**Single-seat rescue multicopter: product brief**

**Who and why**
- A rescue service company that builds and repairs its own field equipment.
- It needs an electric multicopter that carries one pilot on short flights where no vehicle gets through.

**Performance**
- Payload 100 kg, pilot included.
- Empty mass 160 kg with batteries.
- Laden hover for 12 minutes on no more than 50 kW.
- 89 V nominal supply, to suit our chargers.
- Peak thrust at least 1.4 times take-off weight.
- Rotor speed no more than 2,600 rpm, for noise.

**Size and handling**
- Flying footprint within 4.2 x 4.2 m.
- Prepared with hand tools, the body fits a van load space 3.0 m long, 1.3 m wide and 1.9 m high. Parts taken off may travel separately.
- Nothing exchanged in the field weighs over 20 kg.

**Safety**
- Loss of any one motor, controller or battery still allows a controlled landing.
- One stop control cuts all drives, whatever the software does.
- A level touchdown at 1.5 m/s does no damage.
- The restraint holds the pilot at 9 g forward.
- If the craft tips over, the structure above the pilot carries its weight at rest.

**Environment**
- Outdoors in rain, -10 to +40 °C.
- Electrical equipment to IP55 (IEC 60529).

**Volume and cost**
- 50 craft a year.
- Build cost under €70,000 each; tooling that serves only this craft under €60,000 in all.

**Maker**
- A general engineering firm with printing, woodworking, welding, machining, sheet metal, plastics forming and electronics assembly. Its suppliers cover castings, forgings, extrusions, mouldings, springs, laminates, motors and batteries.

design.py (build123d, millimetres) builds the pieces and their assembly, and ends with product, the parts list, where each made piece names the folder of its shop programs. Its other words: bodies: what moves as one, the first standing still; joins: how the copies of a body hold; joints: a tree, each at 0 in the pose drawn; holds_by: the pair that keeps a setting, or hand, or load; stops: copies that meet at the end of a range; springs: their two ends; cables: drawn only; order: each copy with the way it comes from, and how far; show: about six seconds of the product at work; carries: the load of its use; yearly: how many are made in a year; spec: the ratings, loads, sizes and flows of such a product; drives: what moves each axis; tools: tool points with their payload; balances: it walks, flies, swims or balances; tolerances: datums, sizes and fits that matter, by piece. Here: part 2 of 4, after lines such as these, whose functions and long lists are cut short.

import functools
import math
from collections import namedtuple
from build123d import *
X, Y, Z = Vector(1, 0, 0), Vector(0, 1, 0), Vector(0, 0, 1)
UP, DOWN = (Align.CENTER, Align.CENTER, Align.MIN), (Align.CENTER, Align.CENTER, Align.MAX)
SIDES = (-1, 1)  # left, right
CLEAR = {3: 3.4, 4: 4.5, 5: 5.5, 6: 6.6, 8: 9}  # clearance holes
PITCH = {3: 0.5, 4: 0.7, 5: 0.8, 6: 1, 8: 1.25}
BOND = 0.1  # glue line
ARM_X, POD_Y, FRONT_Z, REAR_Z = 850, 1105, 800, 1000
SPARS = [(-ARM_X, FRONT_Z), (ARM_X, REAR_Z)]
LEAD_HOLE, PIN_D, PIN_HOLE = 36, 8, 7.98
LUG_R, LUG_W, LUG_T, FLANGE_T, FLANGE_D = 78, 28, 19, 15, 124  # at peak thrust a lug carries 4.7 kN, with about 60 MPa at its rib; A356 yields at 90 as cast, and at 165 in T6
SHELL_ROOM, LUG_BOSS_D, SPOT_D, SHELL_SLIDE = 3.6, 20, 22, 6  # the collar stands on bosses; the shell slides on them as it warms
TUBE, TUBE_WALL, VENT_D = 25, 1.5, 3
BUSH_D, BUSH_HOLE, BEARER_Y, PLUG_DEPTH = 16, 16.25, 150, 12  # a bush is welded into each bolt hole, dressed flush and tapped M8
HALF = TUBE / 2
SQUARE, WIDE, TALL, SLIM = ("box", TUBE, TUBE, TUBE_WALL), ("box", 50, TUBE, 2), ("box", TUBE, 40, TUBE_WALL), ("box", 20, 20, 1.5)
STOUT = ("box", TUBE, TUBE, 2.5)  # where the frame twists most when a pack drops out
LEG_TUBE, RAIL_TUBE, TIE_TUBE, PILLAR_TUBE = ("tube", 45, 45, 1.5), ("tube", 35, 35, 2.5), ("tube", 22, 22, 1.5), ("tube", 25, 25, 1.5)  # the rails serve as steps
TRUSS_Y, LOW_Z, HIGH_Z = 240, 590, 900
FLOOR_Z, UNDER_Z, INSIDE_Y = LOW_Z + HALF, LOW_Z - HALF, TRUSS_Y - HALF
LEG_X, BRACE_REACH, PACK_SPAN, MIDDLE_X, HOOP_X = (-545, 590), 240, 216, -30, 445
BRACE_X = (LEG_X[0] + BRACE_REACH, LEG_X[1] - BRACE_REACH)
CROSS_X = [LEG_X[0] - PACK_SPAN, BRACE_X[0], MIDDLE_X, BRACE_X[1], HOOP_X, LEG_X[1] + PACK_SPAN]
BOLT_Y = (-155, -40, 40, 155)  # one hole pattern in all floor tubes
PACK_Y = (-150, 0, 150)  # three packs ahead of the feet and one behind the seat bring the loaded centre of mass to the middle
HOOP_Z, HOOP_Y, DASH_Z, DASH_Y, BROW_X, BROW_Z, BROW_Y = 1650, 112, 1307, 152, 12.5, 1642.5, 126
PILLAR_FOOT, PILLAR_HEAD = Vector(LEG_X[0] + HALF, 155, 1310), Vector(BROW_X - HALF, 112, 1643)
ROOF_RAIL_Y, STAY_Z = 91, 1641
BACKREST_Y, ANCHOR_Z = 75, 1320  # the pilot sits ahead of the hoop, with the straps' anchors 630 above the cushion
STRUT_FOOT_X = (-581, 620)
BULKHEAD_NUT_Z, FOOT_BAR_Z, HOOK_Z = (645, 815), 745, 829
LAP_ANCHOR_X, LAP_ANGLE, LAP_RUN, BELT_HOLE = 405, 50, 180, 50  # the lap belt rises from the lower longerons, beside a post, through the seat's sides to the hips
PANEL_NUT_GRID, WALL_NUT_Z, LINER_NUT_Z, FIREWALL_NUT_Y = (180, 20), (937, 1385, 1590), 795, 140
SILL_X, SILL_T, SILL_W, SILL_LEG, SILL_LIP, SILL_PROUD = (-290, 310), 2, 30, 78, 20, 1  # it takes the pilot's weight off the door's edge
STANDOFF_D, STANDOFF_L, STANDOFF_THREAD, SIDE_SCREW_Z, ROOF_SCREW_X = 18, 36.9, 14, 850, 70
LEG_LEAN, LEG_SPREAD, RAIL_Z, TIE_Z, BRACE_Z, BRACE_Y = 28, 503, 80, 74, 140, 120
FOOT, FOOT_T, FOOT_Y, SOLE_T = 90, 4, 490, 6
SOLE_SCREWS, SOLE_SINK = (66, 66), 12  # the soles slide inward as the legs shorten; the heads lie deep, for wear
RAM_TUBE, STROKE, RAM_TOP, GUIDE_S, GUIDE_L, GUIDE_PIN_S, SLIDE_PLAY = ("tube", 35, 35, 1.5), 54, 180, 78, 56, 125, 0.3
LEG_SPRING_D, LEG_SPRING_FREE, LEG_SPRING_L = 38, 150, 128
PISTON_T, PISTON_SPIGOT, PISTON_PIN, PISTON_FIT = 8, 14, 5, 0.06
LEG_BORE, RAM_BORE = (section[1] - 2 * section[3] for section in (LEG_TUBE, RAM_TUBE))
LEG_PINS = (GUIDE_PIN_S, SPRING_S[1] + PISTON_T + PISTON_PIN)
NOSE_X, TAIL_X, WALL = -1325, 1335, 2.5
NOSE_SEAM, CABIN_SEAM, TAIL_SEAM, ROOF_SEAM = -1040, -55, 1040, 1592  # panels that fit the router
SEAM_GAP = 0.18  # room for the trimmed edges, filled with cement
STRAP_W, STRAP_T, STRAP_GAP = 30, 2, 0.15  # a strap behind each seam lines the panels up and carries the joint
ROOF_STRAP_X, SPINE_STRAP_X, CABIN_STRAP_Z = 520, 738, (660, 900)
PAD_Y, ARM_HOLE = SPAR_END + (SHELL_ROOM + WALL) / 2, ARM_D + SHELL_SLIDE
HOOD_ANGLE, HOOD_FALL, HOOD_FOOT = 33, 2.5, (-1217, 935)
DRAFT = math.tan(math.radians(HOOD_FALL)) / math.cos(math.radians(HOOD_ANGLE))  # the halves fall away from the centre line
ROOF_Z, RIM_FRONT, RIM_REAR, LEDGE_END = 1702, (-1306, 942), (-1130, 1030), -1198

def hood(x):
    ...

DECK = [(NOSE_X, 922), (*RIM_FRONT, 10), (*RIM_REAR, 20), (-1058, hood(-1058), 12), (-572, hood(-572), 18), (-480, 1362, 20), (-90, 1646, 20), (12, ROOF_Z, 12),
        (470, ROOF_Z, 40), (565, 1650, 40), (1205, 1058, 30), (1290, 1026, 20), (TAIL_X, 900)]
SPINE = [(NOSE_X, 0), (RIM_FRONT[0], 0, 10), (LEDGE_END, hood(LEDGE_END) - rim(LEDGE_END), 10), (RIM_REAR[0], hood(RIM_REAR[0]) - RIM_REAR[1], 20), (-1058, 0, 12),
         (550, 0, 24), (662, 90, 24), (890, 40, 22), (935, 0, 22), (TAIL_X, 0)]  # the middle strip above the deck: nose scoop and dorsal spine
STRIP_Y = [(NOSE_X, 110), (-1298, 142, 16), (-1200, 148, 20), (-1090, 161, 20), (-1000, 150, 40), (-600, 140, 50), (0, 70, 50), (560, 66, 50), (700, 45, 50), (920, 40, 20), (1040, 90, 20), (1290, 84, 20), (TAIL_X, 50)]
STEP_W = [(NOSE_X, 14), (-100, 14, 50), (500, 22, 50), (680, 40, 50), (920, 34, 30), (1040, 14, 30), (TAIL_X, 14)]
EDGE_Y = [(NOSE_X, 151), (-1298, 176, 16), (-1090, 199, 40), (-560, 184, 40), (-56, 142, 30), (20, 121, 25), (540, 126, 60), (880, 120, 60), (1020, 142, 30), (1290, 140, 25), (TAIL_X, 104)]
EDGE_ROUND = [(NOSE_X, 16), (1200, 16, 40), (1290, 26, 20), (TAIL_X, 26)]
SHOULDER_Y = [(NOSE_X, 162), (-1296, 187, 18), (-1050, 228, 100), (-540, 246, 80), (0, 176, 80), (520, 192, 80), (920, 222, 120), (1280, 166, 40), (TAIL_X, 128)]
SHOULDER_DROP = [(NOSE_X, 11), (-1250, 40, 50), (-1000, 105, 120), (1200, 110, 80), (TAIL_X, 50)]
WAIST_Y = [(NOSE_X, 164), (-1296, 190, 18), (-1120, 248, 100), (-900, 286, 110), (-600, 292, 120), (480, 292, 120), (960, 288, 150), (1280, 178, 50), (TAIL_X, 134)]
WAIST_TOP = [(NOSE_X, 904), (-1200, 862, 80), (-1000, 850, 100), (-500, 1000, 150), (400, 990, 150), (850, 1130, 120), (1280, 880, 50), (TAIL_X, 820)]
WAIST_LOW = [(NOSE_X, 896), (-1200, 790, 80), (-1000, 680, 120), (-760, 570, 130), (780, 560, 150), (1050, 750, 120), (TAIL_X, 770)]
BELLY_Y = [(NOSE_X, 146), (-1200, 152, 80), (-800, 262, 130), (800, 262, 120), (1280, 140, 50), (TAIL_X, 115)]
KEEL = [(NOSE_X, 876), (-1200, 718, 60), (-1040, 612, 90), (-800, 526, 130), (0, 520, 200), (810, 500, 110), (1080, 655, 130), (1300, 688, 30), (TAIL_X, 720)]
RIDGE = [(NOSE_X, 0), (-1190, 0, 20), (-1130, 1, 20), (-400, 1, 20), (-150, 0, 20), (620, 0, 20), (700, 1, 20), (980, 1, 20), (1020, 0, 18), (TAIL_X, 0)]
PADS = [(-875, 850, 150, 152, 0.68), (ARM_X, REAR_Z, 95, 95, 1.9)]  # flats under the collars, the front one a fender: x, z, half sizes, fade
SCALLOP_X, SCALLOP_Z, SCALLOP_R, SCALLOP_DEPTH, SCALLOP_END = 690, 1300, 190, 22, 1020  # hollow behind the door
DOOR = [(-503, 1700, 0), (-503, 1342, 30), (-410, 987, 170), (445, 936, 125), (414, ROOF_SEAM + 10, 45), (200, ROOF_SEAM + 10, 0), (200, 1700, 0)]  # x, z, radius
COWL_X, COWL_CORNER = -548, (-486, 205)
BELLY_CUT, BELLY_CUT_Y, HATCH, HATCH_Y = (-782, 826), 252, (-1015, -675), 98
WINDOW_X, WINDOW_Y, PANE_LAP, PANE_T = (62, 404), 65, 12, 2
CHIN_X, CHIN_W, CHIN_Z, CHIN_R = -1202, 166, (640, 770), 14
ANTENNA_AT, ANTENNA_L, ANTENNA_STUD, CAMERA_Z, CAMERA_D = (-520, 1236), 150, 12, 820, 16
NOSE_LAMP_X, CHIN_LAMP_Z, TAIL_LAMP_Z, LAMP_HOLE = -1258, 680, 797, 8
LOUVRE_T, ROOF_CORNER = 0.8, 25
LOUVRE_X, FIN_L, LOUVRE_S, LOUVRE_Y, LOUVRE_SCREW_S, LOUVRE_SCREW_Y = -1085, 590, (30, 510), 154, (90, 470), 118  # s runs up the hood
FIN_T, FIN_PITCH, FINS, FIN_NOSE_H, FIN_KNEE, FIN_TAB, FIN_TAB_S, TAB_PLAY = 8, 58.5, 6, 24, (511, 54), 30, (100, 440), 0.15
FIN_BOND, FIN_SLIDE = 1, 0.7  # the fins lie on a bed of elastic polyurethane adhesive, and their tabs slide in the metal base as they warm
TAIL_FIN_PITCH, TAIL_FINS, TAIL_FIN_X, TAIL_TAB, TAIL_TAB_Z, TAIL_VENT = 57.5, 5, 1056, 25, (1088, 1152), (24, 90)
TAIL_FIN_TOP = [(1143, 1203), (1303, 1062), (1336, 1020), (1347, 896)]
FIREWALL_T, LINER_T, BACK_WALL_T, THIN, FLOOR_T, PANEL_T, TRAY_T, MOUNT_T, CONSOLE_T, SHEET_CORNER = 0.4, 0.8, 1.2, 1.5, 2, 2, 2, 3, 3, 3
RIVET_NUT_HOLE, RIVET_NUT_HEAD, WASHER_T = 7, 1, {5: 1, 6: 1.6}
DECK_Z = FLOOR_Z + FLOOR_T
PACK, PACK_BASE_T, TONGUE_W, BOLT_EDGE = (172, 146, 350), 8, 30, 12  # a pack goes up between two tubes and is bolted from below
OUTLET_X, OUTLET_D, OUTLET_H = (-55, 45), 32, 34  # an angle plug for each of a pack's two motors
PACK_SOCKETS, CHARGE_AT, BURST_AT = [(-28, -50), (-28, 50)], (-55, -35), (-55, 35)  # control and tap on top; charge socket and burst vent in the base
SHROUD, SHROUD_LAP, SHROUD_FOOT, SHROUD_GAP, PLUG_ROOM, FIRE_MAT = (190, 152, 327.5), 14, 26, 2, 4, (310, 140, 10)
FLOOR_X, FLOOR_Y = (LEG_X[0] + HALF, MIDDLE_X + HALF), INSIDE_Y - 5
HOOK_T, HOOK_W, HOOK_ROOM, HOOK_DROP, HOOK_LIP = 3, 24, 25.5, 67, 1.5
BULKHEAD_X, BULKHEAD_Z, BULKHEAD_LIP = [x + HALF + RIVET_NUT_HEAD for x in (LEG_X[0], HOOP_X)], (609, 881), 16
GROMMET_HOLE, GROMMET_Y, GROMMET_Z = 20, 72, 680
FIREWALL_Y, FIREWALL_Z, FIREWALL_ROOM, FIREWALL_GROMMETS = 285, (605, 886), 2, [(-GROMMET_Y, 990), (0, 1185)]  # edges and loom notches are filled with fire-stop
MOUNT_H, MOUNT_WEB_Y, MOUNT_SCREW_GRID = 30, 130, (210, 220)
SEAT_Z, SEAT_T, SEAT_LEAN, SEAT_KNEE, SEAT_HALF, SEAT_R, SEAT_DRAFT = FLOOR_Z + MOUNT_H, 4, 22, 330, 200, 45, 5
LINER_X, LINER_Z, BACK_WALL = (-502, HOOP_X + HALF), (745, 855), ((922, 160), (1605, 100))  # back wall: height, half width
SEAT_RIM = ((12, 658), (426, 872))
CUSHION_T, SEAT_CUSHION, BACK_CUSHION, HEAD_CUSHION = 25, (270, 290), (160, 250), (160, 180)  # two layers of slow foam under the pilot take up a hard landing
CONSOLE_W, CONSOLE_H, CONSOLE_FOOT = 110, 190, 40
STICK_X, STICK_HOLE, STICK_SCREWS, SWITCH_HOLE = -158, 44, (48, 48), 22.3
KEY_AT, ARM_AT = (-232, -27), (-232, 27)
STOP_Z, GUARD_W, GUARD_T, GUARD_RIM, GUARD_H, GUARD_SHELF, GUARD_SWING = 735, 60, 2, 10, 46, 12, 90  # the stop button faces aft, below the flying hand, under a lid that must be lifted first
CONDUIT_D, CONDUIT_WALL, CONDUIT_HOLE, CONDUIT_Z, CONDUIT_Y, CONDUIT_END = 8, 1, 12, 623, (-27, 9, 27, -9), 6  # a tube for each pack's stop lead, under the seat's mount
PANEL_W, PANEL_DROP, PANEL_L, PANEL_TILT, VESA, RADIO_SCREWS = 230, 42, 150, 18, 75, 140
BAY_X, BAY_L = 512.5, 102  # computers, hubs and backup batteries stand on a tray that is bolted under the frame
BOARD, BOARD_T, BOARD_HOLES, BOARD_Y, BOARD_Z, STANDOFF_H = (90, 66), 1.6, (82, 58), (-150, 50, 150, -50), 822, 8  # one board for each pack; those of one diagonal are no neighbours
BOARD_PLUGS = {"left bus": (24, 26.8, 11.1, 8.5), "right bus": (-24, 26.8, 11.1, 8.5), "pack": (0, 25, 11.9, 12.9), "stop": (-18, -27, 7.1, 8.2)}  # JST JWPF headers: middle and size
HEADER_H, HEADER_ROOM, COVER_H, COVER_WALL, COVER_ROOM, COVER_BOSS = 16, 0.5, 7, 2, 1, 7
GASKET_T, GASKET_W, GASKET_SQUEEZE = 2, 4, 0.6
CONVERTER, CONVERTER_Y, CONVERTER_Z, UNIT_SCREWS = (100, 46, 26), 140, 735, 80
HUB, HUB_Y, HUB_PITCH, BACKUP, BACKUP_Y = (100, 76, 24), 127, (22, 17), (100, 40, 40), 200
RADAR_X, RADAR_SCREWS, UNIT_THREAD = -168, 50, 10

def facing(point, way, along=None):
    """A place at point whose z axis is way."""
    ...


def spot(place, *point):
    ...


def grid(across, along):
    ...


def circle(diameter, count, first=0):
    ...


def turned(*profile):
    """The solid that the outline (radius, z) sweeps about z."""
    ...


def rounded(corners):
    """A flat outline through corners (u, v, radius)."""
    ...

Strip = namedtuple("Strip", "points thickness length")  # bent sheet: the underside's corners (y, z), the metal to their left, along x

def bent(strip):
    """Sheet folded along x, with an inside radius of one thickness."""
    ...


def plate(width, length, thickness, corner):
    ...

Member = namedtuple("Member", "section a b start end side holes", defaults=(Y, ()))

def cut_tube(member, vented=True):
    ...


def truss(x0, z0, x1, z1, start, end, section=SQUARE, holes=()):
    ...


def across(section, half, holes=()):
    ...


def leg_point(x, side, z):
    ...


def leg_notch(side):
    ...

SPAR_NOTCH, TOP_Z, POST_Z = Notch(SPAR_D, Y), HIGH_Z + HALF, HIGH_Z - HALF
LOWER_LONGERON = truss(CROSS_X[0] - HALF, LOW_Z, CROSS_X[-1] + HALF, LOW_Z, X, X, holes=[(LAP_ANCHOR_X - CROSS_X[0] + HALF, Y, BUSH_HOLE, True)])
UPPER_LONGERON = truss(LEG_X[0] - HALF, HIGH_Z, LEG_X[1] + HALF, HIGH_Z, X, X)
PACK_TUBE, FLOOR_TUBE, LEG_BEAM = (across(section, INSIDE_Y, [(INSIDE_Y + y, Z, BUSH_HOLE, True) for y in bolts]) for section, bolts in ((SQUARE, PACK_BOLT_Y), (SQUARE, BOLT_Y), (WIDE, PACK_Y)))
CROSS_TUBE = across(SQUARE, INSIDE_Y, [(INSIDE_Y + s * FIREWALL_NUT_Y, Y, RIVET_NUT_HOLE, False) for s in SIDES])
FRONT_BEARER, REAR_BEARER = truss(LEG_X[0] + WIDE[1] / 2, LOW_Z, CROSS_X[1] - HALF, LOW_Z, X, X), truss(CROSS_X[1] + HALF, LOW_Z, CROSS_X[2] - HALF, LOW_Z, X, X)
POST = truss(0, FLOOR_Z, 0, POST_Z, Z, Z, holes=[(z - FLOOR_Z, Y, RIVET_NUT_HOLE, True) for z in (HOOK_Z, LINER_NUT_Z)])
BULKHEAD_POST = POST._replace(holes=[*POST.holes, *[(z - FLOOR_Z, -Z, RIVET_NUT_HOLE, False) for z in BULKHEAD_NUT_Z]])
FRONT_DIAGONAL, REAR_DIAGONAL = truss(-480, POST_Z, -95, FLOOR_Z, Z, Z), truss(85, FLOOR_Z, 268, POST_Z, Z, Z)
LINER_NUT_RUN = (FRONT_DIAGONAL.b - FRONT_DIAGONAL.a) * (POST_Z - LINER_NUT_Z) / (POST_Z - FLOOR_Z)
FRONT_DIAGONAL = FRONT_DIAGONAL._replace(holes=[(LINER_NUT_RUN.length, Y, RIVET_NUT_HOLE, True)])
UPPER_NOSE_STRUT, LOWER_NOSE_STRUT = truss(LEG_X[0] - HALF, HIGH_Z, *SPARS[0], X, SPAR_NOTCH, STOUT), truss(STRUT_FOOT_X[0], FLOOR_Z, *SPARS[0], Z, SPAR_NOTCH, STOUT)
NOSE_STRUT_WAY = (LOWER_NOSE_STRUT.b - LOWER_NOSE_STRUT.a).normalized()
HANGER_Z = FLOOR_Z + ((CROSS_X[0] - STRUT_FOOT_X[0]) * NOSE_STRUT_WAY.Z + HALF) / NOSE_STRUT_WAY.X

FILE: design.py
PACK_HANGER = truss(CROSS_X[0], FLOOR_Z, CROSS_X[0], HANGER_Z, Z, Y.cross(NOSE_STRUT_WAY), SLIM)  # the nose packs hang from the struts, and don't bend the longerons
UPPER_TAIL_STRUT, LOWER_TAIL_STRUT = truss(LEG_X[1] + HALF, HIGH_Z, *SPARS[1], X, SPAR_NOTCH), truss(STRUT_FOOT_X[1], FLOOR_Z, *SPARS[1], Z, SPAR_NOTCH)
HOOP_UPRIGHT = Member(SQUARE, Vector(0, TRUSS_Y, TOP_Z), Vector(0, HOOP_Y, HOOP_Z - HALF), Z, Z, X)
DASH_UPRIGHT = Member(STOUT, Vector(0, TRUSS_Y, TOP_Z), Vector(0, DASH_Y, DASH_Z - TALL[2] / 2), Z, Z, X)
HOOP_BAR, BROW_BAR = across(STOUT, HOOP_Y + HALF + 2), across(TALL, BROW_Y)
DASH_HALF = DASH_Y + HALF + 4
DASH_BAR = across(TALL, DASH_HALF, [*(((DASH_HALF + y, 0, z), -Y, RIVET_NUT_HOLE, False) for y, z in grid(*PANEL_NUT_GRID)), *((DASH_HALF + s * FIREWALL_NUT_Y, Y, RIVET_NUT_HOLE, False) for s in SIDES)])
PILLAR = Member(PILLAR_TUBE, PILLAR_FOOT, PILLAR_HEAD, X, X, X.cross(PILLAR_HEAD - PILLAR_FOOT))
ROOF_RAIL_Z = HOOP_Z + HALF - SLIM[2] / 2
ROOF_RAIL = truss(BROW_X + HALF, ROOF_RAIL_Z, HOOP_X - HALF, ROOF_RAIL_Z, X, X, SLIM)
HOOP_STAY, HARNESS_STAY = (truss(HOOP_X + HALF, z, *SPARS[1], X, SPAR_NOTCH, SLIM) for z in (STAY_Z, ANCHOR_Z))  # the straps' pull goes straight to the rear spar
BACKREST_TUBE = truss(HOOP_X, TOP_Z, HOOP_X, HOOP_Z - HALF, Z, Z, holes=[(ANCHOR_Z - TOP_Z, Z, BUSH_HOLE, True), *[(z - TOP_Z, Z, RIVET_NUT_HOLE, False) for z in WALL_NUT_Z]])
SILL = Strip([(0, -SILL_LEG), (0, -SILL_T), (SILL_W, -SILL_T), (SILL_W, -SILL_LIP)], SILL_T, SILL_X[1] - SILL_X[0])
LEG_WAY = leg_notch(1).axis.normalized()
RAM = Member(RAM_TUBE, leg_point(0, 1, SOLE_T + FOOT_T), leg_point(0, 1, 0) + LEG_WAY * RAM_TOP, Z, LEG_WAY, X)
RAM_S = RAM.a.Z / LEG_WAY.Z
LEG = Member(LEG_TUBE, RAM.a + LEG_WAY * STROKE, leg_point(0, 1, UNDER_Z), Z, Z, X, [(at - RAM_S - STROKE, Y, PIN_D, True) for at in LEG_PINS])
RAM_SLOT_W, RAM_SLOT_L = PIN_D + SLIDE_PLAY, PIN_D + STROKE + 1
RAM_SLOT_X = GUIDE_PIN_S + PIN_D / 2 - RAM_SLOT_L / 2 - RAM_S
RAIL = Member(RAIL_TUBE, leg_point(LEG_X[0], 1, RAIL_Z), leg_point(LEG_X[1], 1, RAIL_Z), leg_notch(1), leg_notch(1),
              holes=[((LEG_X[1] - LEG_X[0]) / 4, -Z, VENT_D, False)])  # the vent keeps away from mid-span, where a step bends the rail most
TIE = Member(TIE_TUBE, leg_point(0, -1, TIE_Z), leg_point(0, 1, TIE_Z), leg_notch(-1), leg_notch(1), -X)
LEFT_BRACE, RIGHT_BRACE = (Member(TIE_TUBE, Vector(BRACE_X[0], s * BRACE_Y, UNDER_Z), leg_point(LEG_X[0], s, BRACE_Z), Z, leg_notch(s)) for s in SIDES)


def make_lower_longeron():
    return cut_tube(LOWER_LONGERON)


def make_upper_longeron():
    return cut_tube(UPPER_LONGERON)


def make_pack_tube():
    return cut_tube(PACK_TUBE)


def make_floor_tube():
    return cut_tube(FLOOR_TUBE)


def make_leg_beam():
    return cut_tube(LEG_BEAM)


def make_cross_tube():
    return cut_tube(CROSS_TUBE)


def make_front_bearer():
    return cut_tube(FRONT_BEARER)


def make_rear_bearer():
    return cut_tube(REAR_BEARER)


def make_tapped_bush():
    with BuildPart() as bush:
        Cylinder(BUSH_D / 2, TUBE)
        Hole(4)
    return bush.part


def make_post():
    return cut_tube(POST)


def make_bulkhead_post():
    return cut_tube(BULKHEAD_POST)


def make_front_diagonal():
    return cut_tube(FRONT_DIAGONAL)


def make_rear_diagonal():
    return cut_tube(REAR_DIAGONAL)


def make_upper_nose_strut():
    return cut_tube(UPPER_NOSE_STRUT)


def make_lower_nose_strut():
    return cut_tube(LOWER_NOSE_STRUT)


def make_pack_hanger():
    return cut_tube(PACK_HANGER)


def make_upper_tail_strut():
    return cut_tube(UPPER_TAIL_STRUT)


def make_lower_tail_strut():
    return cut_tube(LOWER_TAIL_STRUT)


def make_hoop_upright():
    return cut_tube(HOOP_UPRIGHT)


def make_dash_upright():
    return cut_tube(DASH_UPRIGHT)


def make_hoop_bar():
    return cut_tube(HOOP_BAR)


def make_dash_bar():
    return cut_tube(DASH_BAR)


def make_brow_bar():
    return cut_tube(BROW_BAR)


def make_pillar():
    return cut_tube(PILLAR)


def make_roof_rail():
    return cut_tube(ROOF_RAIL)


def make_hoop_stay():
    return cut_tube(HOOP_STAY)


def make_harness_stay():
    return cut_tube(HARNESS_STAY)


def make_backrest_tube():
    return cut_tube(BACKREST_TUBE)


def make_sill():
    """Its top is z = 0; the long leg is welded to the upper longeron, and the lip backs the door's edge."""
    with BuildPart() as sill:
        add(bent(SILL))
    return sill.part


def make_leg():
    return cut_tube(LEG)


def make_rail():
    return cut_tube(RAIL)


def make_tie():
    return cut_tube(TIE)


def make_left_brace():
    return cut_tube(LEFT_BRACE)


def make_right_brace():
    return cut_tube(RIGHT_BRACE)


def make_ram():
    """It hangs on the guide's pin by its slots, which also keep the foot level."""
    with BuildPart() as ram:
        add(cut_tube(RAM, vented=False))
        with BuildSketch(Plane.XZ):
            with Locations((RAM_SLOT_X, 0)):
                SlotOverall(RAM_SLOT_L, RAM_SLOT_W)
        extrude(amount=RAM_TUBE[1], both=True, mode=Mode.SUBTRACT)
    return ram.part


GUIDE_D, GUIDE_BORE = LEG_BORE - SLIDE_PLAY, RAM_TUBE[1] + SLIDE_PLAY


def make_ram_guide():
    with BuildPart() as guide:
        Cylinder(GUIDE_D / 2, GUIDE_L, align=UP)
        Hole(GUIDE_BORE / 2)
        chamfer(guide.edges().group_by(Axis.Z)[-1], 0.5)
        with Locations(facing((0, 0, GUIDE_PIN_S - GUIDE_S), X)):
            Cylinder(PIN_D / 2, LEG_BORE, mode=Mode.SUBTRACT)
    return guide.part


PISTON_R, PISTON_TOP = (RAM_BORE + PISTON_FIT) / 2, PISTON_T + PISTON_SPIGOT
PISTON = [(PISTON_R - 1, PISTON_TOP), (PISTON_R, PISTON_TOP - 1), (PISTON_R, PISTON_T), (GUIDE_D / 2 - 0.5, PISTON_T), (GUIDE_D / 2, PISTON_T - 0.5), (GUIDE_D / 2, 0)]


def make_spring_seat():
    """The spring bears on z = 0. One seat is pinned in the leg; the other is pressed into the ram, and guides its top."""
    with BuildPart() as seat:
        add(turned((0, PISTON_TOP), *PISTON, (0, 0)))
        with Locations(facing((0, 0, PISTON_T + PISTON_PIN), X)):
            Cylinder(PIN_D / 2, LEG_BORE, mode=Mode.SUBTRACT)
    return seat.part


def make_leg_spring():
    with BuildPart() as spring:
        Cylinder(LEG_SPRING_D / 2, LEG_SPRING_L, align=UP)
    return spring.part


def make_foot():
    with BuildPart() as foot:
        add(plate(FOOT, FOOT, FOOT_T, 4))
        with Locations((0, RAM.a.Y - FOOT_Y)):
            Hole(3)  # drains the leg
        with Locations(*grid(*SOLE_SCREWS)):
            Hole(2)
    return foot.part


def make_sole():
    with BuildPart() as sole:
        add(plate(FOOT, FOOT, SOLE_T, 4))
        with Locations((0, RAM.a.Y - FOOT_Y)):
            Hole(4.5)
        with Locations(*[facing((x, y, 0), -Z) for x, y in grid(*SOLE_SCREWS)]):
            CounterSinkHole(CLEAR[4] / 2, SOLE_SINK / 2, counter_sink_angle=90)
    return sole.part


def make_shell_standoff():
    with BuildPart() as standoff:
        Cylinder(STANDOFF_D / 2, STANDOFF_L, align=UP)
        chamfer(standoff.edges().group_by(Axis.Z)[-1], 0.5)
        with Locations((0, 0, STANDOFF_L)):
            Hole(2.5, STANDOFF_THREAD)
            Hole((5 - PITCH[5]) / 2)
    return standoff.part


# ================================================================ shell

def line(points, x):
    """The value of a loft line at x: straight runs joined by parabolic blends."""
    slopes = [(b[1] - a[1]) / (b[0] - a[0]) for a, b in zip(points, points[1:])]
    value = points[0][1] + slopes[0] * (x - points[0][0])
    for (at, _, blend), before, after in zip(points[1:-1], slopes, slopes[1:]):
        value += (after - before) * (max(x - at, 0) + max(blend - abs(x - at), 0) ** 2 / (4 * blend))
    return value


def ease(t):
    t = min(max(t, 0), 1)
    return t ** 3 * (10 - 15 * t + 6 * t * t)


def sculpt(x, y, z):
    """The flank's half width with the hollow behind the door and the flats under the collars."""
    side = ease((y - 120) / 130)
    inside = SCALLOP_R - math.hypot(max(SCALLOP_X - x, 0), max(SCALLOP_Z - z, 0))
    y -= side * SCALLOP_DEPTH * ease(inside / 110) * ease((SCALLOP_END - x) / 350)
    for at, high, long, tall, fade in PADS:
        y += side * (PAD_Y - y) * ease((0.94 + fade - math.hypot((x - at) / long, (z - high) / tall)) / fade)
    return y


@functools.cache
def outline(x):
    """The right half of the skin at x as points (y, z), from the top to the keel: a cubic spline on the loft lines."""
    deck, spine, strip, step, edge, waist, belly, bottom = (line(each, x) for each in (DECK, SPINE, STRIP_Y, STEP_W, EDGE_Y, WAIST_Y, BELLY_Y, KEEL))
    fall = DRAFT * line(RIDGE, x)
    top = [complex(y, deck + rise - fall * y) for y, rise in ((0, spine), (strip / 2, spine), (strip - 10, spine), (strip, spine), (strip + step, 0), (edge - line(EDGE_ROUND, x), 0), (edge, 0))]
    shoulder = complex(line(SHOULDER_Y, x), deck - line(SHOULDER_DROP, x))
    upper, lower = complex(waist, line(WAIST_TOP, x)), complex(waist, line(WAIST_LOW, x))
    runs = [(top[-1], shoulder, (0.2, 0.6, 1)), (shoulder, upper, (0.15, 0.4, 0.7, 1)), (upper, lower, (0.25, 0.5, 0.75, 1))]
    net = [*top, *(a + (b - a) * t for a, b, shares in runs for t in shares), *(complex(y, bottom + DRAFT * y) for y in (belly, 0.6 * belly, 0))]
    net = [2 * net[0] - net[1], *net, 2 * net[-1] - net[-2]]
    points = [(a * (1 - t) ** 3 + b * (3 * t ** 3 - 6 * t * t + 4) + c * (1 + 3 * t + 3 * t * t - 3 * t ** 3) + d * t ** 3) / 6
              for a, b, c, d in zip(net, net[1:], net[2:], net[3:]) for t in (0, 1 / 3, 2 / 3)]
    return [complex(sculpt(x, p.real, p.imag), p.imag) for p in [*points, net[-2]]]


def frame_line(x, inset):
    """The outline at x, moved in by inset square to the skin."""
    here, ahead, behind = outline(x), outline(x + 0.5), outline(x - 0.5)
    beside = [-here[1].conjugate(), *here, -here[-2].conjugate()]
    points = []
    for before, point, after, a, b in zip(beside, here, beside[2:], ahead, behind):
        outward = 1j * (after - before) / abs(after - before)
        point -= outward * inset * math.hypot(1, ((a - b) / outward).real)
        points.append(Vector(x, point.real, point.imag))
    return points


def flank(first, last, step, inset=0):
    """The right half of the skin between two stations, as one face."""
    count, wires = 2 * round((last - first) / step / 2) + 1, []
    for k in range(count + 1):
        points = frame_line(first + (last - first) * k / count, inset)
        middle = (points[0] + points[-1]) / 2
        wires.append(Wire([Edge.make_line(middle, points[0]), Edge.make_spline(points, parameters=list(range(len(points)))), Edge.make_line(points[-1], middle)]))
    return Solid.make_loft(wires).faces().filter_by(GeomType.BSPLINE).sort_by(Axis.Y)[-1]


def skin(first, last, step, inset=0):
    """The whole hull between two stations."""
    right = flank(first, last, step, inset)
    edges = right.edges().sort_by(Axis.X)
    return Solid(Shell([right, right.mirror(Plane.XZ), *(Face(Wire([edge, edge.mirror(Plane.XZ)])) for edge in (edges[0], edges[-1]))]))


def half_shell(first, last, step, insets=(0, WALL)):
    """The right half of the hull between two stations, one wall thick."""
    outer, inner = (flank(first, last, step, inset) for inset in insets)
    rims = [Face(Wire([a, Edge.make_line(a @ 1, b @ 1), b, Edge.make_line(b @ 0, a @ 0)])) for a, b in zip(outer.edges(), inner.edges())]
    return Solid(Shell([outer, inner, *rims]))


def on_skin(x, z):
    """The place on the right flank at x and z, with its z axis pointing out."""
    def point(x, z):
        a, b = next((a, b) for a, b in zip(outline(x), outline(x)[1:]) if a.imag >= z > b.imag)
        return Vector(x, a.real + (b.real - a.real) * (z - a.imag) / (b.imag - a.imag), z)
    return facing(point(x, z), (point(x, z + 12) - point(x, z - 12)).cross(point(x + 12, z) - point(x - 12, z)), Z)


def crown(x):
    return Vector(x, 0, line(DECK, x) + line(SPINE, x))


def keel(x):
    return Vector(x, 0, line(KEEL, x))


def on_line(point, x):
    return facing(point(x), (point(x + 2) - point(x - 2)).cross(Y))


CAMERA_X = next(x for x in range(NOSE_X, NOSE_SEAM) if line(KEEL, x) <= CAMERA_Z)
CAMERA = on_line(keel, CAMERA_X) * Rot(180, 0, 0)
NOSE_LAMP, CHIN_LAMP, TAIL_LAMP = on_line(crown, NOSE_LAMP_X), facing((CHIN_X, 0, CHIN_LAMP_Z), -X, Z), facing((TAIL_X, 0, TAIL_LAMP_Z), X, Z)
ANTENNA = on_skin(*ANTENNA_AT)
HOOD = Location((LOUVRE_X, 0, hood(LOUVRE_X)), (0, -HOOD_ANGLE, 0))
HOOD_HALF = {s: HOOD * Rot(-s * HOOD_FALL, 0, 0) for s in SIDES}
SIDE_SCREW = facing((MIDDLE_X, line(WAIST_Y, MIDDLE_X), SIDE_SCREW_Z), Y)
TAIL_FIN_Y = [(k - (TAIL_FINS - 1) / 2) * TAIL_FIN_PITCH for k in range(TAIL_FINS)]
FIN_Y = [(k - (FINS - 1) / 2) * FIN_PITCH for k in range(FINS)]
OVERRUN, ROOF_END, PANEL_STEP = 8, 770, 6  # the forming tools go on past the seams; the side panels' stations


def chin(inset=0):
    """The housing of the landing lamp, under the nose."""
    with BuildPart() as block:
        for x, grown in ((CHIN_X + inset, 0), (NOSE_SEAM - 4, 7)):
            with BuildSketch(Plane.YZ.offset(x)):
                with Locations((0, sum(CHIN_Z) / 2)):
                    RectangleRounded(CHIN_W + 2 * (grown - inset), CHIN_Z[1] - CHIN_Z[0] + 2 * (grown - inset), CHIN_R + 6 + grown - inset)
        loft()
        fillet(block.edges().group_by(Axis.X)[0], CHIN_R - inset)
    return block.part


def nose_body(last, inset=0):
    return skin(NOSE_X + inset, last, 6, inset) + chin(inset)


def tail_body(first, inset=0):
    return skin(first, TAIL_X - inset, 7, inset)


def opening(front, rear, half, corner):
    return rounded([(front, -half, corner), (rear, -half, corner), (rear, half, corner), (front, half, corner)])


def belly_outline():
    return opening(*BELLY_CUT, BELLY_CUT_Y, 40)


def hatch_outline():
    return opening(*HATCH, HATCH_Y, 25)


def cowl_outline():
    x, y = COWL_CORNER
    with BuildSketch() as cowl:
        with BuildLine():
            ThreePointArc((x, -y), (COWL_X, 0), (x, y))
            Polyline((x, y), (0, y), (0, -y), (x, -y))
        make_face()
    return cowl.sketch


def window_outline(lap=0):
    front, rear, y = WINDOW_X[0] - lap, WINDOW_X[1] + lap, WINDOW_Y + lap
    return rounded([(front, -y, 12 + lap), (rear, -y, y - 2), (rear, y, y - 2), (front, y, 12 + lap)])


def boss_slots(x, z):
    """In side view: the ways of the collar's bosses through the shell."""
    with BuildSketch() as slots:
        with Locations(*[(x + u, z + v) for u, v in circle(2 * LUG_R, 4)]):
            SlotCenterToCenter(SHELL_SLIDE, LUG_BOSS_D + 1)
    return slots.sketch


def tail_slots():
    """Seen from behind: slots for the fins' tabs, and vents between the fins."""
    tab = FIN_T + 2 * TAB_PLAY
    with BuildSketch() as slots:
        with Locations(*[(y, z) for y in TAIL_FIN_Y for z in TAIL_TAB_Z]):
            SlotCenterToCenter(TAIL_TAB, tab, rotation=90)
        with Locations(*[(y + TAIL_FIN_PITCH / 2, sum(TAIL_TAB_Z) / 2) for y in TAIL_FIN_Y[:-1]]):
            SlotOverall(TAIL_VENT[1], TAIL_VENT[0], rotation=90)
    return slots.sketch


def side_panel(first, last, spar):
    with BuildPart() as panel:
        add(half_shell(first, last, PANEL_STEP))
        split(bisect_by=Plane.ZX.offset(SEAM_GAP / 2))
        split(bisect_by=Plane.XY.offset(ROOF_SEAM), keep=Keep.BOTTOM)
        extrude(Plane.XZ * rounded(DOOR), 2 * PAD_Y, both=True, mode=Mode.SUBTRACT)
        extrude(belly_outline(), FLOOR_Z, dir=Z, mode=Mode.SUBTRACT)
        with Locations(facing((spar[0], PAD_Y, spar[1]), Y)):
            Cylinder(ARM_HOLE / 2, 8 * WALL, mode=Mode.SUBTRACT)
        extrude(Plane.XZ.offset(-PAD_Y) * boss_slots(*spar), 4 * WALL, both=True, mode=Mode.SUBTRACT)
    return panel.part


@functools.cache
def make_right_front_panel():
    with BuildPart() as panel:
        add(side_panel(NOSE_SEAM, CABIN_SEAM - SEAM_GAP, SPARS[0]))
        extrude(Pos(0, 0, 1250) * cowl_outline(), 300, dir=Z, mode=Mode.SUBTRACT)
        extrude(Pos(0, 0, REAR_Z) * hatch_outline(), 500, dir=Z, mode=Mode.SUBTRACT)
        with Locations(*[HOOD_HALF[1] * Pos(s, LOUVRE_SCREW_Y) for s in LOUVRE_SCREW_S]):
            Cylinder(RIVET_NUT_HOLE / 2, 4 * WALL, mode=Mode.SUBTRACT)
        with Locations(ANTENNA):
            Cylinder(ANTENNA_STUD / 2, 4 * WALL, mode=Mode.SUBTRACT)
    return panel.part


@functools.cache
def make_right_rear_panel():
    with BuildPart() as panel:
        add(side_panel(CABIN_SEAM, TAIL_SEAM, SPARS[1]))
        with Locations(SIDE_SCREW):
            Cylinder(CLEAR[6] / 2, 4 * WALL, mode=Mode.SUBTRACT)
    return panel.part


def make_left_front_panel():
    return mirror(make_right_front_panel(), Plane.XZ)


def make_left_rear_panel():
    return mirror(make_right_rear_panel(), Plane.XZ)


def make_nose_cap():
    with BuildPart() as cap:
        add(nose_body(NOSE_SEAM - SEAM_GAP))
        fillet(cap.edges().group_by(Axis.X)[0], WALL)
        add(nose_body(NOSE_SEAM + OVERRUN, WALL), mode=Mode.SUBTRACT)
        with Locations(NOSE_LAMP, CHIN_LAMP):
            Cylinder(LAMP_HOLE / 2, 4 * WALL, mode=Mode.SUBTRACT)
        with Locations(CAMERA):
            Cylinder(CAMERA_D / 2, 4 * WALL, mode=Mode.SUBTRACT)
    return cap.part


def make_tail_cap():
    with BuildPart() as cap:
        add(tail_body(TAIL_SEAM + SEAM_GAP))
        add(tail_body(TAIL_SEAM - OVERRUN, WALL), mode=Mode.SUBTRACT)
        extrude(Plane.YZ.offset(TAIL_SEAM) * tail_slots(), TAIL_X - TAIL_SEAM, mode=Mode.SUBTRACT)
        with Locations(TAIL_LAMP):
            Cylinder(LAMP_HOLE / 2, 4 * WALL, mode=Mode.SUBTRACT)
    return cap.part


ROOF_CORNER_AT = (CABIN_SEAM + ROOF_CORNER - SEAM_GAP, ROOF_SEAM + ROOF_CORNER)


def make_roof():
    with BuildPart() as roof:
        add(skin(CABIN_SEAM, ROOF_END, 9))
        split(bisect_by=Plane.XY.offset(ROOF_SEAM + SEAM_GAP))
        add(skin(CABIN_SEAM - OVERRUN, ROOF_END + OVERRUN, 9, WALL), mode=Mode.SUBTRACT)
        with BuildSketch(Plane.XZ):
            with Locations(ROOF_CORNER_AT):
                Rectangle(2 * ROOF_CORNER, 2 * ROOF_CORNER, align=(Align.MAX, Align.MAX))
                Circle(ROOF_CORNER, mode=Mode.SUBTRACT)
        extrude(amount=PAD_Y, both=True, mode=Mode.SUBTRACT)
        extrude(Pos(0, 0, ROOF_Z) * window_outline(), 4 * WALL, both=True, mode=Mode.SUBTRACT)
        with Locations(*[(ROOF_SCREW_X, s * ROOF_RAIL_Y, ROOF_Z) for s in SIDES]):
            Cylinder(CLEAR[6] / 2, 4 * WALL, mode=Mode.SUBTRACT)
    return roof.part


STRAP_FACE, STRAP_BACK = WALL + STRAP_GAP, WALL + STRAP_GAP + STRAP_T
Seam = namedtuple("Seam", "place length first last")  # a stretch of the middle seam: z points out of the hull


def seam(point, first, last, outward):
    a, b = point(first), point(last)
    return Seam(facing((a + b) / 2, (b - a).cross(Y) * outward, b - a), round((b - a).length), first, last)


SPINE_SEAM = seam(crown, SPINE_STRAP_X, TAIL_SEAM - STRAP_W // 2 - 2, 1)
FRONT_KEEL_SEAM, REAR_KEEL_SEAM = seam(keel, NOSE_SEAM + STRAP_W // 2 + 2, BELLY_CUT[0], -1), seam(keel, BELLY_CUT[1], TAIL_SEAM - STRAP_W // 2 - 4, -1)


def under_seam(seam, inset, margin=0):
    """The hull under a seam, in the seam's own frame."""
    with BuildPart() as body:
        add(seam.place.inverse() * skin(seam.first - 60, seam.last + 60, 9, inset))
        Box(seam.length + 2 * margin, STRAP_W + 2 * margin, 80 + 2 * margin, mode=Mode.INTERSECT)
    return body.part


def seam_strap(seam):
    with BuildPart() as strap:
        add(under_seam(seam, STRAP_FACE))
        add(under_seam(seam, STRAP_BACK, OVERRUN), mode=Mode.SUBTRACT)
    return strap.part


def make_spine_strap():
    return seam_strap(SPINE_SEAM)


def make_front_keel_strap():
    return seam_strap(FRONT_KEEL_SEAM)


def make_rear_keel_strap():
    return seam_strap(REAR_KEEL_SEAM)


def cap_strap(x):
    """A ring, on which the cap is pushed home."""
    right = half_shell(x - STRAP_W / 2, x + STRAP_W / 2, 5, (STRAP_FACE, STRAP_BACK)).faces().filter_by(lambda f: f.center().Y > 1)
    with BuildPart() as ring:
        add(Solid(Shell([*right, *(face.mirror(Plane.XZ) for face in right)])))
    return ring.part


def make_nose_strap():
    return cap_strap(NOSE_SEAM)


def make_tail_strap():
    return cap_strap(TAIL_SEAM)


def make_roof_strap():
    with BuildPart() as strap:
        add(skin(ROOF_STRAP_X, ROOF_END, 9, STRAP_FACE))
        split(bisect_by=Plane.XY.offset(ROOF_SEAM - STRAP_W / 2))
        split(bisect_by=Plane.XY.offset(ROOF_SEAM + STRAP_W / 2), keep=Keep.BOTTOM)
        add(skin(ROOF_STRAP_X - OVERRUN, ROOF_END + OVERRUN, 9, STRAP_BACK), mode=Mode.SUBTRACT)
    return strap.part


def make_cabin_strap():
    with BuildPart() as strap:
        add(plate(CABIN_STRAP_Z[1] - CABIN_STRAP_Z[0], STRAP_W, STRAP_T, 3))
    return strap.part


def make_roof_window():
    with BuildPart() as pane:
        extrude(window_outline(PANE_LAP), PANE_T, dir=Z)
    return pane.part


LOUVRE_LIFT = RIVET_NUT_HEAD + BOND  # the base lies on the rivet nuts' heads
FIN_DROP = LOUVRE_LIFT + LOUVRE_T - 0.6
LOUVRE_EDGE = Vector(0, LOUVRE_Y, 0).rotate(Axis.X, -HOOD_FALL)
LOUVRE_L, LOUVRE_MIDDLE = LOUVRE_S[1] - LOUVRE_S[0], sum(LOUVRE_S) / 2
LOUVRE_BASE = Strip([(-LOUVRE_EDGE.Y, LOUVRE_EDGE.Z), (0, 0), (LOUVRE_EDGE.Y, LOUVRE_EDGE.Z)], LOUVRE_T, LOUVRE_L)


def make_louvre_base():
    """Its middle is the origin; x runs up the hood."""
    with BuildPart() as base:
        add(bent(LOUVRE_BASE))
        for s in SIDES:
            with BuildSketch(Plane(Rot(-s * HOOD_FALL, 0, 0) * Pos(-LOUVRE_MIDDLE, 0))):
                with Locations(*[(at, y) for at in FIN_TAB_S for y in FIN_Y if y * s > 0]):
                    Rectangle(FIN_TAB + 2 * FIN_SLIDE, FIN_T + 2 * TAB_PLAY)
                with Locations(*[(at, s * LOUVRE_SCREW_Y) for at in LOUVRE_SCREW_S]):
                    Circle(CLEAR[5] / 2)
                with Locations((LOUVRE_MIDDLE + 10, s * FIN_PITCH)), GridLocations(120, 12, 3, 3):
                    SlotOverall(105, 6)  # cooling air for the front bay
            extrude(amount=2 * LOUVRE_T, both=True, mode=Mode.SUBTRACT)
    return base.part

def make_nose_fin():
    """Drawn flat: x runs up the hood, y stands off it."""
    with BuildPart() as fin:
        extrude(rounded([(0, 0, 0), (FIN_L, 0, 0), (FIN_L, 3, 0), (*FIN_KNEE, 10), (8, FIN_NOSE_H, 14)]), FIN_T, dir=Z)
        with Locations((LOUVRE_MIDDLE, FIN_BOND / 2)):
            Box(LOUVRE_L + 2, FIN_BOND, FIN_T, align=UP, mode=Mode.SUBTRACT)
        with Locations(*[(at, (FIN_BOND - LOUVRE_T) / 2) for at in FIN_TAB_S]):
            Box(FIN_TAB, FIN_BOND + LOUVRE_T, FIN_T, align=UP)
        for first, last in ((0, LOUVRE_S[0] - 1), (LOUVRE_S[1] + 1, FIN_L)):
            with Locations(((first + last) / 2, -FIN_DROP / 2)):
                Box(last - first, FIN_DROP, FIN_T, align=UP)  # beyond the base it comes down to the hood
    return fin.part


def make_tail_fin():
    """Drawn flat in side view: x aft, y up."""
    seat = [spot(on_line(crown, x), 0, 0, 1.5 * BOND) for x in [*range(TAIL_FIN_X, TAIL_X - 3, 6), TAIL_X - 1]]
    with BuildPart() as fin:
        with BuildSketch():
            with BuildLine():
                edge = Spline(*[(p.X, p.Z) for p in seat])
                FilletPolyline(edge @ 0, (seat[0].X, TAIL_FIN_TOP[0][1]), *TAIL_FIN_TOP, edge @ 1, radius=4)
            make_face()
            for z in TAIL_TAB_Z:
                low, high = (edge.intersect(Axis((0, z + s * TAIL_TAB / 2, 0), X))[0].X for s in SIDES)
                Polygon((high + 2, z + TAIL_TAB / 2), (high - 5, z + TAIL_TAB / 2), (low - 5, z - TAIL_TAB / 2), (low + 2, z - TAIL_TAB / 2), align=None)
        extrude(amount=FIN_T, dir=Z)
    return fin.part


# ================================================================ cabin and bays

BOARD_PLACES = [(y + u, BOARD_Z + v) for y in BOARD_Y for u, v in grid(*BOARD_HOLES)]  # on the bulkhead
CONVERTER_PLACES = [(s * CONVERTER_Y + end * UNIT_SCREWS / 2, CONVERTER_Z) for s in SIDES for end in SIDES]
UNIT_PLACES = [(BAY_X + end * UNIT_SCREWS / 2, s * y) for y in (HUB_Y, BACKUP_Y) for s in SIDES for end in SIDES]  # on the tray
BULKHEAD_SCREWS = [(s * TRUSS_Y, z) for s in SIDES for z in BULKHEAD_NUT_Z]
FIREWALL_SCREWS = [(s * FIREWALL_NUT_Y, z) for z in (HIGH_Z, DASH_Z) for s in SIDES]
LINER_SCREW_X = ((FRONT_DIAGONAL.a + LINER_NUT_RUN).X, MIDDLE_X, HOOP_X)
RADAR_PLACES = [(RADAR_X + s * RADAR_SCREWS / 2, 0) for s in SIDES]
SEAT_BOLTS = [(x, y) for x in CROSS_X[2:4] for y in (BOLT_Y[0], BOLT_Y[3])]
CONSOLE_BOLTS = [(x, y) for x in CROSS_X[1:3] for y in BOLT_Y[1:3]]
TRAY_BOLTS = [*((HOOP_X, y) for y in BOLT_Y), *((LEG_X[1], y) for y in PACK_Y[::2])]
PACK_BOLTS = [*((-PACK_SPAN / 2, y) for y in BOLT_Y[1:3]), (PACK_SPAN / 2, 0)]  # in the pack: two in its lip, one in its tongue
CLINCH_HOLE = {3: 4.2, 6: 8.7}


def make_floor():
    with BuildPart() as floor:
        with BuildSketch():
            with Locations((sum(FLOOR_X) / 2, 0)):
                RectangleRounded(FLOOR_X[1] - FLOOR_X[0], 2 * FLOOR_Y, 4)
            with Locations((MIDDLE_X, 0)), GridLocations(0, 2 * FLOOR_Y, 1, 2):
                RectangleRounded(40, 2 * (FLOOR_Y - MOUNT_WEB_Y + 6), 6, mode=Mode.SUBTRACT)  # the seat's mount stands on the frame
            for places, d in ((CONSOLE_BOLTS, CLEAR[8]), (RADAR_PLACES, CLEAR[4]), ([(RADAR_X, 0)], 14)):
                with Locations(*places):
                    Circle(d / 2, mode=Mode.SUBTRACT)
        extrude(amount=FLOOR_T)
    return floor.part


def make_avionics_tray():
    """It is narrow where the braces and the legs pass."""
    front, rear = HOOP_X - BOLT_EDGE, BAY_X + BAY_L / 2
    half = [(front, BOLT_Y[3] + 15, 4), (BAY_X - BAY_L / 2, FLOOR_Y, 4), (rear, FLOOR_Y, 4),
            *((x, PACK_Y[2] + s * TONGUE_W / 2, 4) for s in SIDES[::-1] for x in (rear, LEG_X[1] + BOLT_EDGE)[::s])]
    with BuildPart() as tray:
        with BuildSketch():
            add(rounded([*((x, -y, r) for x, y, r in half), *half[::-1]]))
            for places, d in ((TRAY_BOLTS, CLEAR[8]), (UNIT_PLACES, CLEAR[4])):
                with Locations(*places):
                    Circle(d / 2, mode=Mode.SUBTRACT)
        extrude(amount=TRAY_T)
    return tray.part


def make_loom_hook():
    """It hangs on its screw, back against a post at z = 0; x runs up."""
    out, mouth = HOOK_T + HOOK_ROOM, 14
    with BuildPart() as hook:
        with BuildSketch(Plane.XZ):
            add(rounded([(8, 0, 0), (8, HOOK_T, 0), (-HOOK_DROP, HOOK_T, 4), (-HOOK_DROP, out, 4), (-mouth, out, 1), (-mouth, HOOK_T + mouth, 0), (HOOK_LIP - mouth, HOOK_T + mouth, 0),
                         (HOOK_LIP - mouth, out + HOOK_LIP, 2.5), (-HOOK_DROP - 5, out + HOOK_LIP, 6), (-HOOK_DROP - 5, 0, 2)]))
        extrude(amount=HOOK_W / 2, both=True)
        Cylinder(CLEAR[5] / 2, HOOK_T, align=UP, mode=Mode.SUBTRACT)
        Cylinder(5.5, RIVET_NUT_HEAD, align=UP, mode=Mode.SUBTRACT)
    return hook.part


BULKHEAD = Strip([(BULKHEAD_Z[0], 0), (BULKHEAD_Z[1], 0), (BULKHEAD_Z[1], BULKHEAD_LIP)], THIN, 2 * (TRUSS_Y + HALF))


def make_bulkhead():
    """x runs across the cabin, y up, z aft."""
    with BuildPart() as bulkhead:
        add(bent(BULKHEAD))
        for places, d in ((BULKHEAD_SCREWS, CLEAR[5]), (BOARD_PLACES, CLINCH_HOLE[3]), (CONVERTER_PLACES, CLEAR[4]),
                          ([(s * GROMMET_Y, GROMMET_Z) for s in SIDES], GROMMET_HOLE), ([(y, CONDUIT_Z) for y in CONDUIT_Y], CONDUIT_HOLE)):
            with Locations(*places):
                Hole(d / 2)
    return bulkhead.part


def make_lower_firewall():
    """x runs across the cabin, y up. With the upper one it shuts the nose packs off from the pilot."""
    with BuildPart() as wall:
        with BuildSketch():
            with Locations((0, sum(FIREWALL_Z) / 2)):
                RectangleRounded(2 * FIREWALL_Y, FIREWALL_Z[1] - FIREWALL_Z[0], 6)
            with Locations((0, HOOK_Z - HOOK_DROP + 20)), GridLocations(2 * FIREWALL_Y, 0, 2, 1):
                RectangleRounded(2 * (FIREWALL_Y - TRUSS_Y - HALF), 50, 6, mode=Mode.SUBTRACT)  # the looms pass here
            with Locations(*BULKHEAD_SCREWS):
                Circle(CLEAR[5] / 2, mode=Mode.SUBTRACT)
        extrude(amount=FIREWALL_T)
    return wall.part


UPPER_FIREWALL_X = LEG_X[0] - HALF - RIVET_NUT_HEAD - FIREWALL_T


def make_upper_firewall():
    """x runs across the cabin, y up. It follows the hood, and stands astride the nose struts."""
    edge = [(p.Y, p.Z) for p in frame_line(UPPER_FIREWALL_X, WALL + FIREWALL_ROOM)]
    with BuildPart() as wall:
        with BuildSketch():
            with BuildLine():
                Spline(*edge)
                mirror(about=Plane.YZ)
            make_face()
            split(bisect_by=Plane.ZX.offset(FIREWALL_Z[1]))
            with Locations(*[(s * TRUSS_Y, FIREWALL_Z[1]) for s in SIDES]):
                RectangleRounded(TUBE + 4, 2 * (TOP_Z + 3 - FIREWALL_Z[1]), 2, mode=Mode.SUBTRACT)
            for places, d in ((FIREWALL_SCREWS, CLEAR[5]), (FIREWALL_GROMMETS, GROMMET_HOLE)):
                with Locations(*places):
                    Circle(d / 2, mode=Mode.SUBTRACT)
        extrude(amount=FIREWALL_T, dir=Z)
    return wall.part


SHROUD_OUTSIDE = [size / 2 + FIREWALL_T for size in SHROUD[:2]]
SHROUD_END = Strip([(-SHROUD_LAP, SHROUD[2]), (0, SHROUD[2]), (0, 0), (SHROUD_FOOT, 0)], FIREWALL_T, SHROUD[1] - 1)
SHROUD_SIDE, SHROUD_LID = (Strip([(-half, -SHROUD_LAP), (-half, 0), (half, 0), (half, -SHROUD_LAP)], FIREWALL_T, length)
                           for half, length in zip(SHROUD_OUTSIDE, (SHROUD[2] - SHROUD_GAP - 0.5, 2 * SHROUD_OUTSIDE[0])))


def make_shroud_end():
    """x runs across, y away from the pack. Its foot is bolted from above to the bushes that hold the pack."""
    with BuildPart() as end:
        add(bent(SHROUD_END))
        with Locations(*[(y, (PACK_SPAN - SHROUD[0]) / 2) for _, y in PACK_BOLTS]):
            Hole(CLEAR[8] / 2)
    return end.part


def make_shroud_side():
    with BuildPart() as side:
        add(bent(SHROUD_SIDE))
    return side.part


def make_shroud_lid():
    with BuildPart() as lid:
        add(bent(SHROUD_LID))
        for places, d in (([(x, 0) for x in OUTLET_X], OUTLET_D), (PACK_SOCKETS, SOCKET_D)):
            with Locations(*places):
                Hole((d + PLUG_ROOM) / 2)
    return lid.part


def make_fire_mat():
    with BuildPart() as mat:
        add(plate(*FIRE_MAT, 2))
    return mat.part


def make_side_liner():
    """Drawn flat in side view. It guards the power leads from the pilot's knees, and comes off to reach them."""
    with BuildPart() as liner:
        with BuildSketch():
            add(rounded([(x, z, 6) for x, z in zip((*LINER_X, *LINER_X[::-1]), (LINER_Z[0], *LINER_Z, LINER_Z[1]))]))
            with Locations(*[(x, LINER_NUT_Z) for x in LINER_SCREW_X]):
                Circle(CLEAR[5] / 2, mode=Mode.SUBTRACT)
        extrude(amount=LINER_T)
    return liner.part


def make_back_wall():
    """x runs up. It comes off for the rear pack's plugs and the safety boards."""
    with BuildPart() as wall:
        with BuildSketch():
            add(rounded([(z, s * half, 10) for s in SIDES for z, half in BACK_WALL[::-s]]))
            with Locations(*[(ANCHOR_Z - 10, s * BACKREST_Y) for s in SIDES]):
                RectangleRounded(56, 50, 6, mode=Mode.SUBTRACT)
            with Locations(*[(z, s * BACKREST_Y) for s in SIDES for z in WALL_NUT_Z]):
                Circle(CLEAR[5] / 2, mode=Mode.SUBTRACT)
        extrude(amount=BACK_WALL_T)
    return wall.part


def hat(half, height, foot, thickness, length):
    return Strip([(-foot, 0), (-half, 0), (-half, height - thickness), (half, height - thickness), (half, 0), (foot, 0)], thickness, length)


MOUNT_X = sum(CROSS_X[2:4]) / 2
SEAT_MOUNT = hat(MOUNT_WEB_Y, MOUNT_H, BOLT_Y[3] + 14, MOUNT_T, CROSS_X[3] - CROSS_X[2] + 30)


def make_seat_mount():
    """A hat section under the seat's pan."""
    with BuildPart() as mount:
        add(bent(SEAT_MOUNT))
        with Locations(*[(x - MOUNT_X, y) for x, y in SEAT_BOLTS]):
            Hole(CLEAR[8] / 2)
        with Locations(*grid(*MOUNT_SCREW_GRID)):
            Hole(CLINCH_HOLE[6] / 2)
    return mount.part


SEAT_FRONT, SEAT_TOP = (Vector(x, 0, z) for x, z in SEAT_RIM)
SEAT = facing(SEAT_FRONT, Y.cross(SEAT_TOP - SEAT_FRONT))  # its z = 0 is the rim, and +z the way the tool is drawn
SEAT_BACK = facing((SEAT_KNEE, 0, SEAT_Z), (-X).rotate(Axis.Y, SEAT_LEAN), Z)
LAP_WAY = (-X).rotate(Axis.Y, LAP_ANGLE)
LAP_ANCHORS = [facing((LAP_ANCHOR_X, s * INSIDE_Y, LOW_Z), Y * -s, -LAP_WAY) for s in SIDES]
BELT_HOLE_AT = Vector(LAP_ANCHOR_X, 0, LOW_Z) + LAP_WAY * LAP_RUN
SEAT_SCREWS = [(MOUNT_X + x, y) for x, y in grid(*MOUNT_SCREW_GRID)]


def seat_body(inset):
    """The bucket as a solid, in the seat's own frame."""
    home = SEAT.inverse()
    faces = [home * facing((0, 0, SEAT_Z), Z), home * SEAT_BACK]
    faces += [facing((0, s * SEAT_HALF, spot(home, SEAT_KNEE, 0, SEAT_Z).Z), (Y * -s).rotate(Axis.X, s * SEAT_DRAFT)) for s in SIDES]
    with BuildPart() as body:
        with Locations((0, 0, -60)):
            Box(1600, 600, 400, align=UP)
        for face in faces:
            split(bisect_by=Plane(face).offset(inset))
        fillet(body.edges().filter_by(lambda e: e.center().Z > -50), SEAT_R - inset)
    return body.part


def make_seat():
    with BuildPart() as seat:
        add(seat_body(0))
        split(bisect_by=Plane.XY)
        add(seat_body(SEAT_T), mode=Mode.SUBTRACT)
        with Locations(*[SEAT.inverse() * Pos(x, y, SEAT_Z) for x, y in SEAT_SCREWS]):
            Cylinder(CLEAR[6] / 2, 4 * SEAT_T, mode=Mode.SUBTRACT)
        with Locations(SEAT.inverse() * facing(BELT_HOLE_AT, Y)):
            Cylinder(BELT_HOLE / 2, 2 * INSIDE_Y, mode=Mode.SUBTRACT)
    return seat.part


CUSHION_X = MOUNT_X - 10


def make_seat_cushion():
    with BuildPart() as cushion:
        add(plate(*SEAT_CUSHION, CUSHION_T, 15))
        with Locations(*[(x - CUSHION_X, y) for x, y in SEAT_SCREWS]):
            Hole(10)
    return cushion.part


def make_back_cushion():
    with BuildPart() as cushion:
        add(plate(*BACK_CUSHION, CUSHION_T, 15))
    return cushion.part


def make_head_cushion():
    with BuildPart() as cushion:
        add(plate(*HEAD_CUSHION, CUSHION_T, 30))
    return cushion.part


CONSOLE_X, CONSOLE_HALF = sum(CROSS_X[1:3]) / 2, (CROSS_X[2] - CROSS_X[1] - CONSOLE_FOOT) / 2 - CONSOLE_T
CONSOLE = hat(CONSOLE_HALF, CONSOLE_H, CONSOLE_HALF + CONSOLE_FOOT, CONSOLE_T, CONSOLE_W)
CONSOLE_BACK = CONSOLE_X + CONSOLE_HALF + CONSOLE_T
CONDUIT_X = (CONSOLE_BACK - CONSOLE_T - CONDUIT_END, BULKHEAD_X[1] + THIN + CONDUIT_END)


def make_console():
    """x runs to the left, y aft."""
    with BuildPart() as console:
        add(bent(CONSOLE))
        stick_screws = [(STICK_X + x, y) for x, y in grid(*STICK_SCREWS)]
        for places, d in ((CONSOLE_BOLTS, CLEAR[8]), ([(STICK_X, 0)], STICK_HOLE), (stick_screws, CLEAR[4]), ([KEY_AT, ARM_AT], SWITCH_HOLE)):
            with Locations(*[(-y, x - CONSOLE_X) for x, y in places]):
                Hole(d / 2)
        for places, d in (([(0, STOP_Z)], SWITCH_HOLE), ([(y, CONDUIT_Z) for y in CONDUIT_Y], CONDUIT_HOLE)):
            with Locations(*[facing((-y, CONSOLE_BACK - CONSOLE_X, z - DECK_Z), Y) for y, z in places]):
                Hole(d / 2, CONSOLE_T)
    return console.part


def make_conduit():
    with BuildPart() as conduit:
        Cylinder(CONDUIT_D / 2, CONDUIT_X[1] - CONDUIT_X[0], align=UP)
        Hole(CONDUIT_D / 2 - CONDUIT_WALL)
    return conduit.part


PANEL_KNEE = Vector(0, -PANEL_DROP, 0)
PANEL_FACE = Location(PANEL_KNEE, (-PANEL_TILT, 0, 0)) * Pos(0, -PANEL_L / 2 - 5)
INSTRUMENT_PANEL = Strip([tuple(spot(PANEL_FACE, 0, -PANEL_L / 2, 0))[1:], (-PANEL_DROP, 0), (TALL[2] / 2, 0)], PANEL_T, PANEL_W)
RADIO_V = -60


def make_instrument_panel():
    """x runs across the cabin, y up, z aft; the display has the VESA 75 pattern."""
    with BuildPart() as panel:
        add(bent(INSTRUMENT_PANEL))
        with Locations(*grid(*PANEL_NUT_GRID)):
            Hole(CLEAR[5] / 2)
        with Locations(*[PANEL_FACE * Pos(x, y + 10) for x, y in grid(VESA, VESA)], *[PANEL_FACE * Pos(s * RADIO_SCREWS / 2, RADIO_V) for s in SIDES]):
            Cylinder(CLEAR[4] / 2, 4 * PANEL_T, mode=Mode.SUBTRACT)
        with Locations(PANEL_FACE * Pos(0, 10)):
            Cylinder(VESA / 2, 4 * PANEL_T, mode=Mode.SUBTRACT)
    return panel.part


def make_safety_board():
    with BuildPart() as board:
        add(plate(*BOARD, BOARD_T, 2))
        with Locations(*grid(*BOARD_HOLES)):
            Hole(1.6)
    return board.part


COVER_INSIDE, COVER_DROP = [size + 2 * COVER_ROOM for size in BOARD], BOARD_T + STANDOFF_H - THIN - GASKET_T + GASKET_SQUEEZE


def make_board_cover():
    """The board's top is z = 0. The headers stand out through it, each sealed in with a bead of silicone"""
    with BuildPart() as cover:
        with Locations((0, 0, -COVER_DROP)):
            add(plate(*[size + 2 * COVER_WALL for size in COVER_INSIDE], COVER_DROP + COVER_H, 2 + COVER_WALL))
            add(plate(*COVER_INSIDE, COVER_DROP + COVER_H - COVER_WALL, 2), mode=Mode.SUBTRACT)
        with Locations(*grid(*BOARD_HOLES)):
            Cylinder(COVER_BOSS / 2, COVER_H, align=UP)
            Hole(CLEAR[3] / 2)
        for x, y, wide, deep in BOARD_PLUGS.values():
            with Locations((x, y)):
                Box(wide + 2 * HEADER_ROOM, deep + 2 * HEADER_ROOM, COVER_H, align=UP, mode=Mode.SUBTRACT)
    return cover.part


def make_cover_gasket():
    with BuildPart() as gasket:
        with BuildSketch():
            RectangleRounded(*[size + COVER_WALL + GASKET_W for size in COVER_INSIDE], 1 + GASKET_W)
            RectangleRounded(*[size + COVER_WALL - GASKET_W for size in COVER_INSIDE], 1, mode=Mode.SUBTRACT)
        extrude(amount=GASKET_T)
    return gasket.part


# ================================================================ bought units

def cased(size, corner, tapped=(), d=4, depth=UNIT_THREAD, sockets=()):
    """A cased unit that stands on z = 0, with tapped holes in its base and round sockets on top."""
    with BuildPart() as unit:
        add(plate(*size, corner))
        chamfer(unit.edges().group_by(Axis.Z)[-1], min(corner / 2, 2))
        for x, y in tapped:
            with Locations((x, y)):
                Cylinder(d / 2, depth, align=UP, mode=Mode.SUBTRACT)
        for x, y in sockets:
            with Locations((x, y, size[2])):
                Cylinder(SOCKET_D / 2, SOCKET_H, align=UP)
    return unit.part


SOCKET_D, SOCKET_H = 12, 8
UNIT_TAPS = [(s * UNIT_SCREWS / 2, 0) for s in SIDES]
CONVERTER_SOCKETS, BACKUP_SOCKETS, COMPUTER_SOCKETS = [(-30, 0), (30, 0)], [(-33, 0)], [(33, 0), (15, 0)]
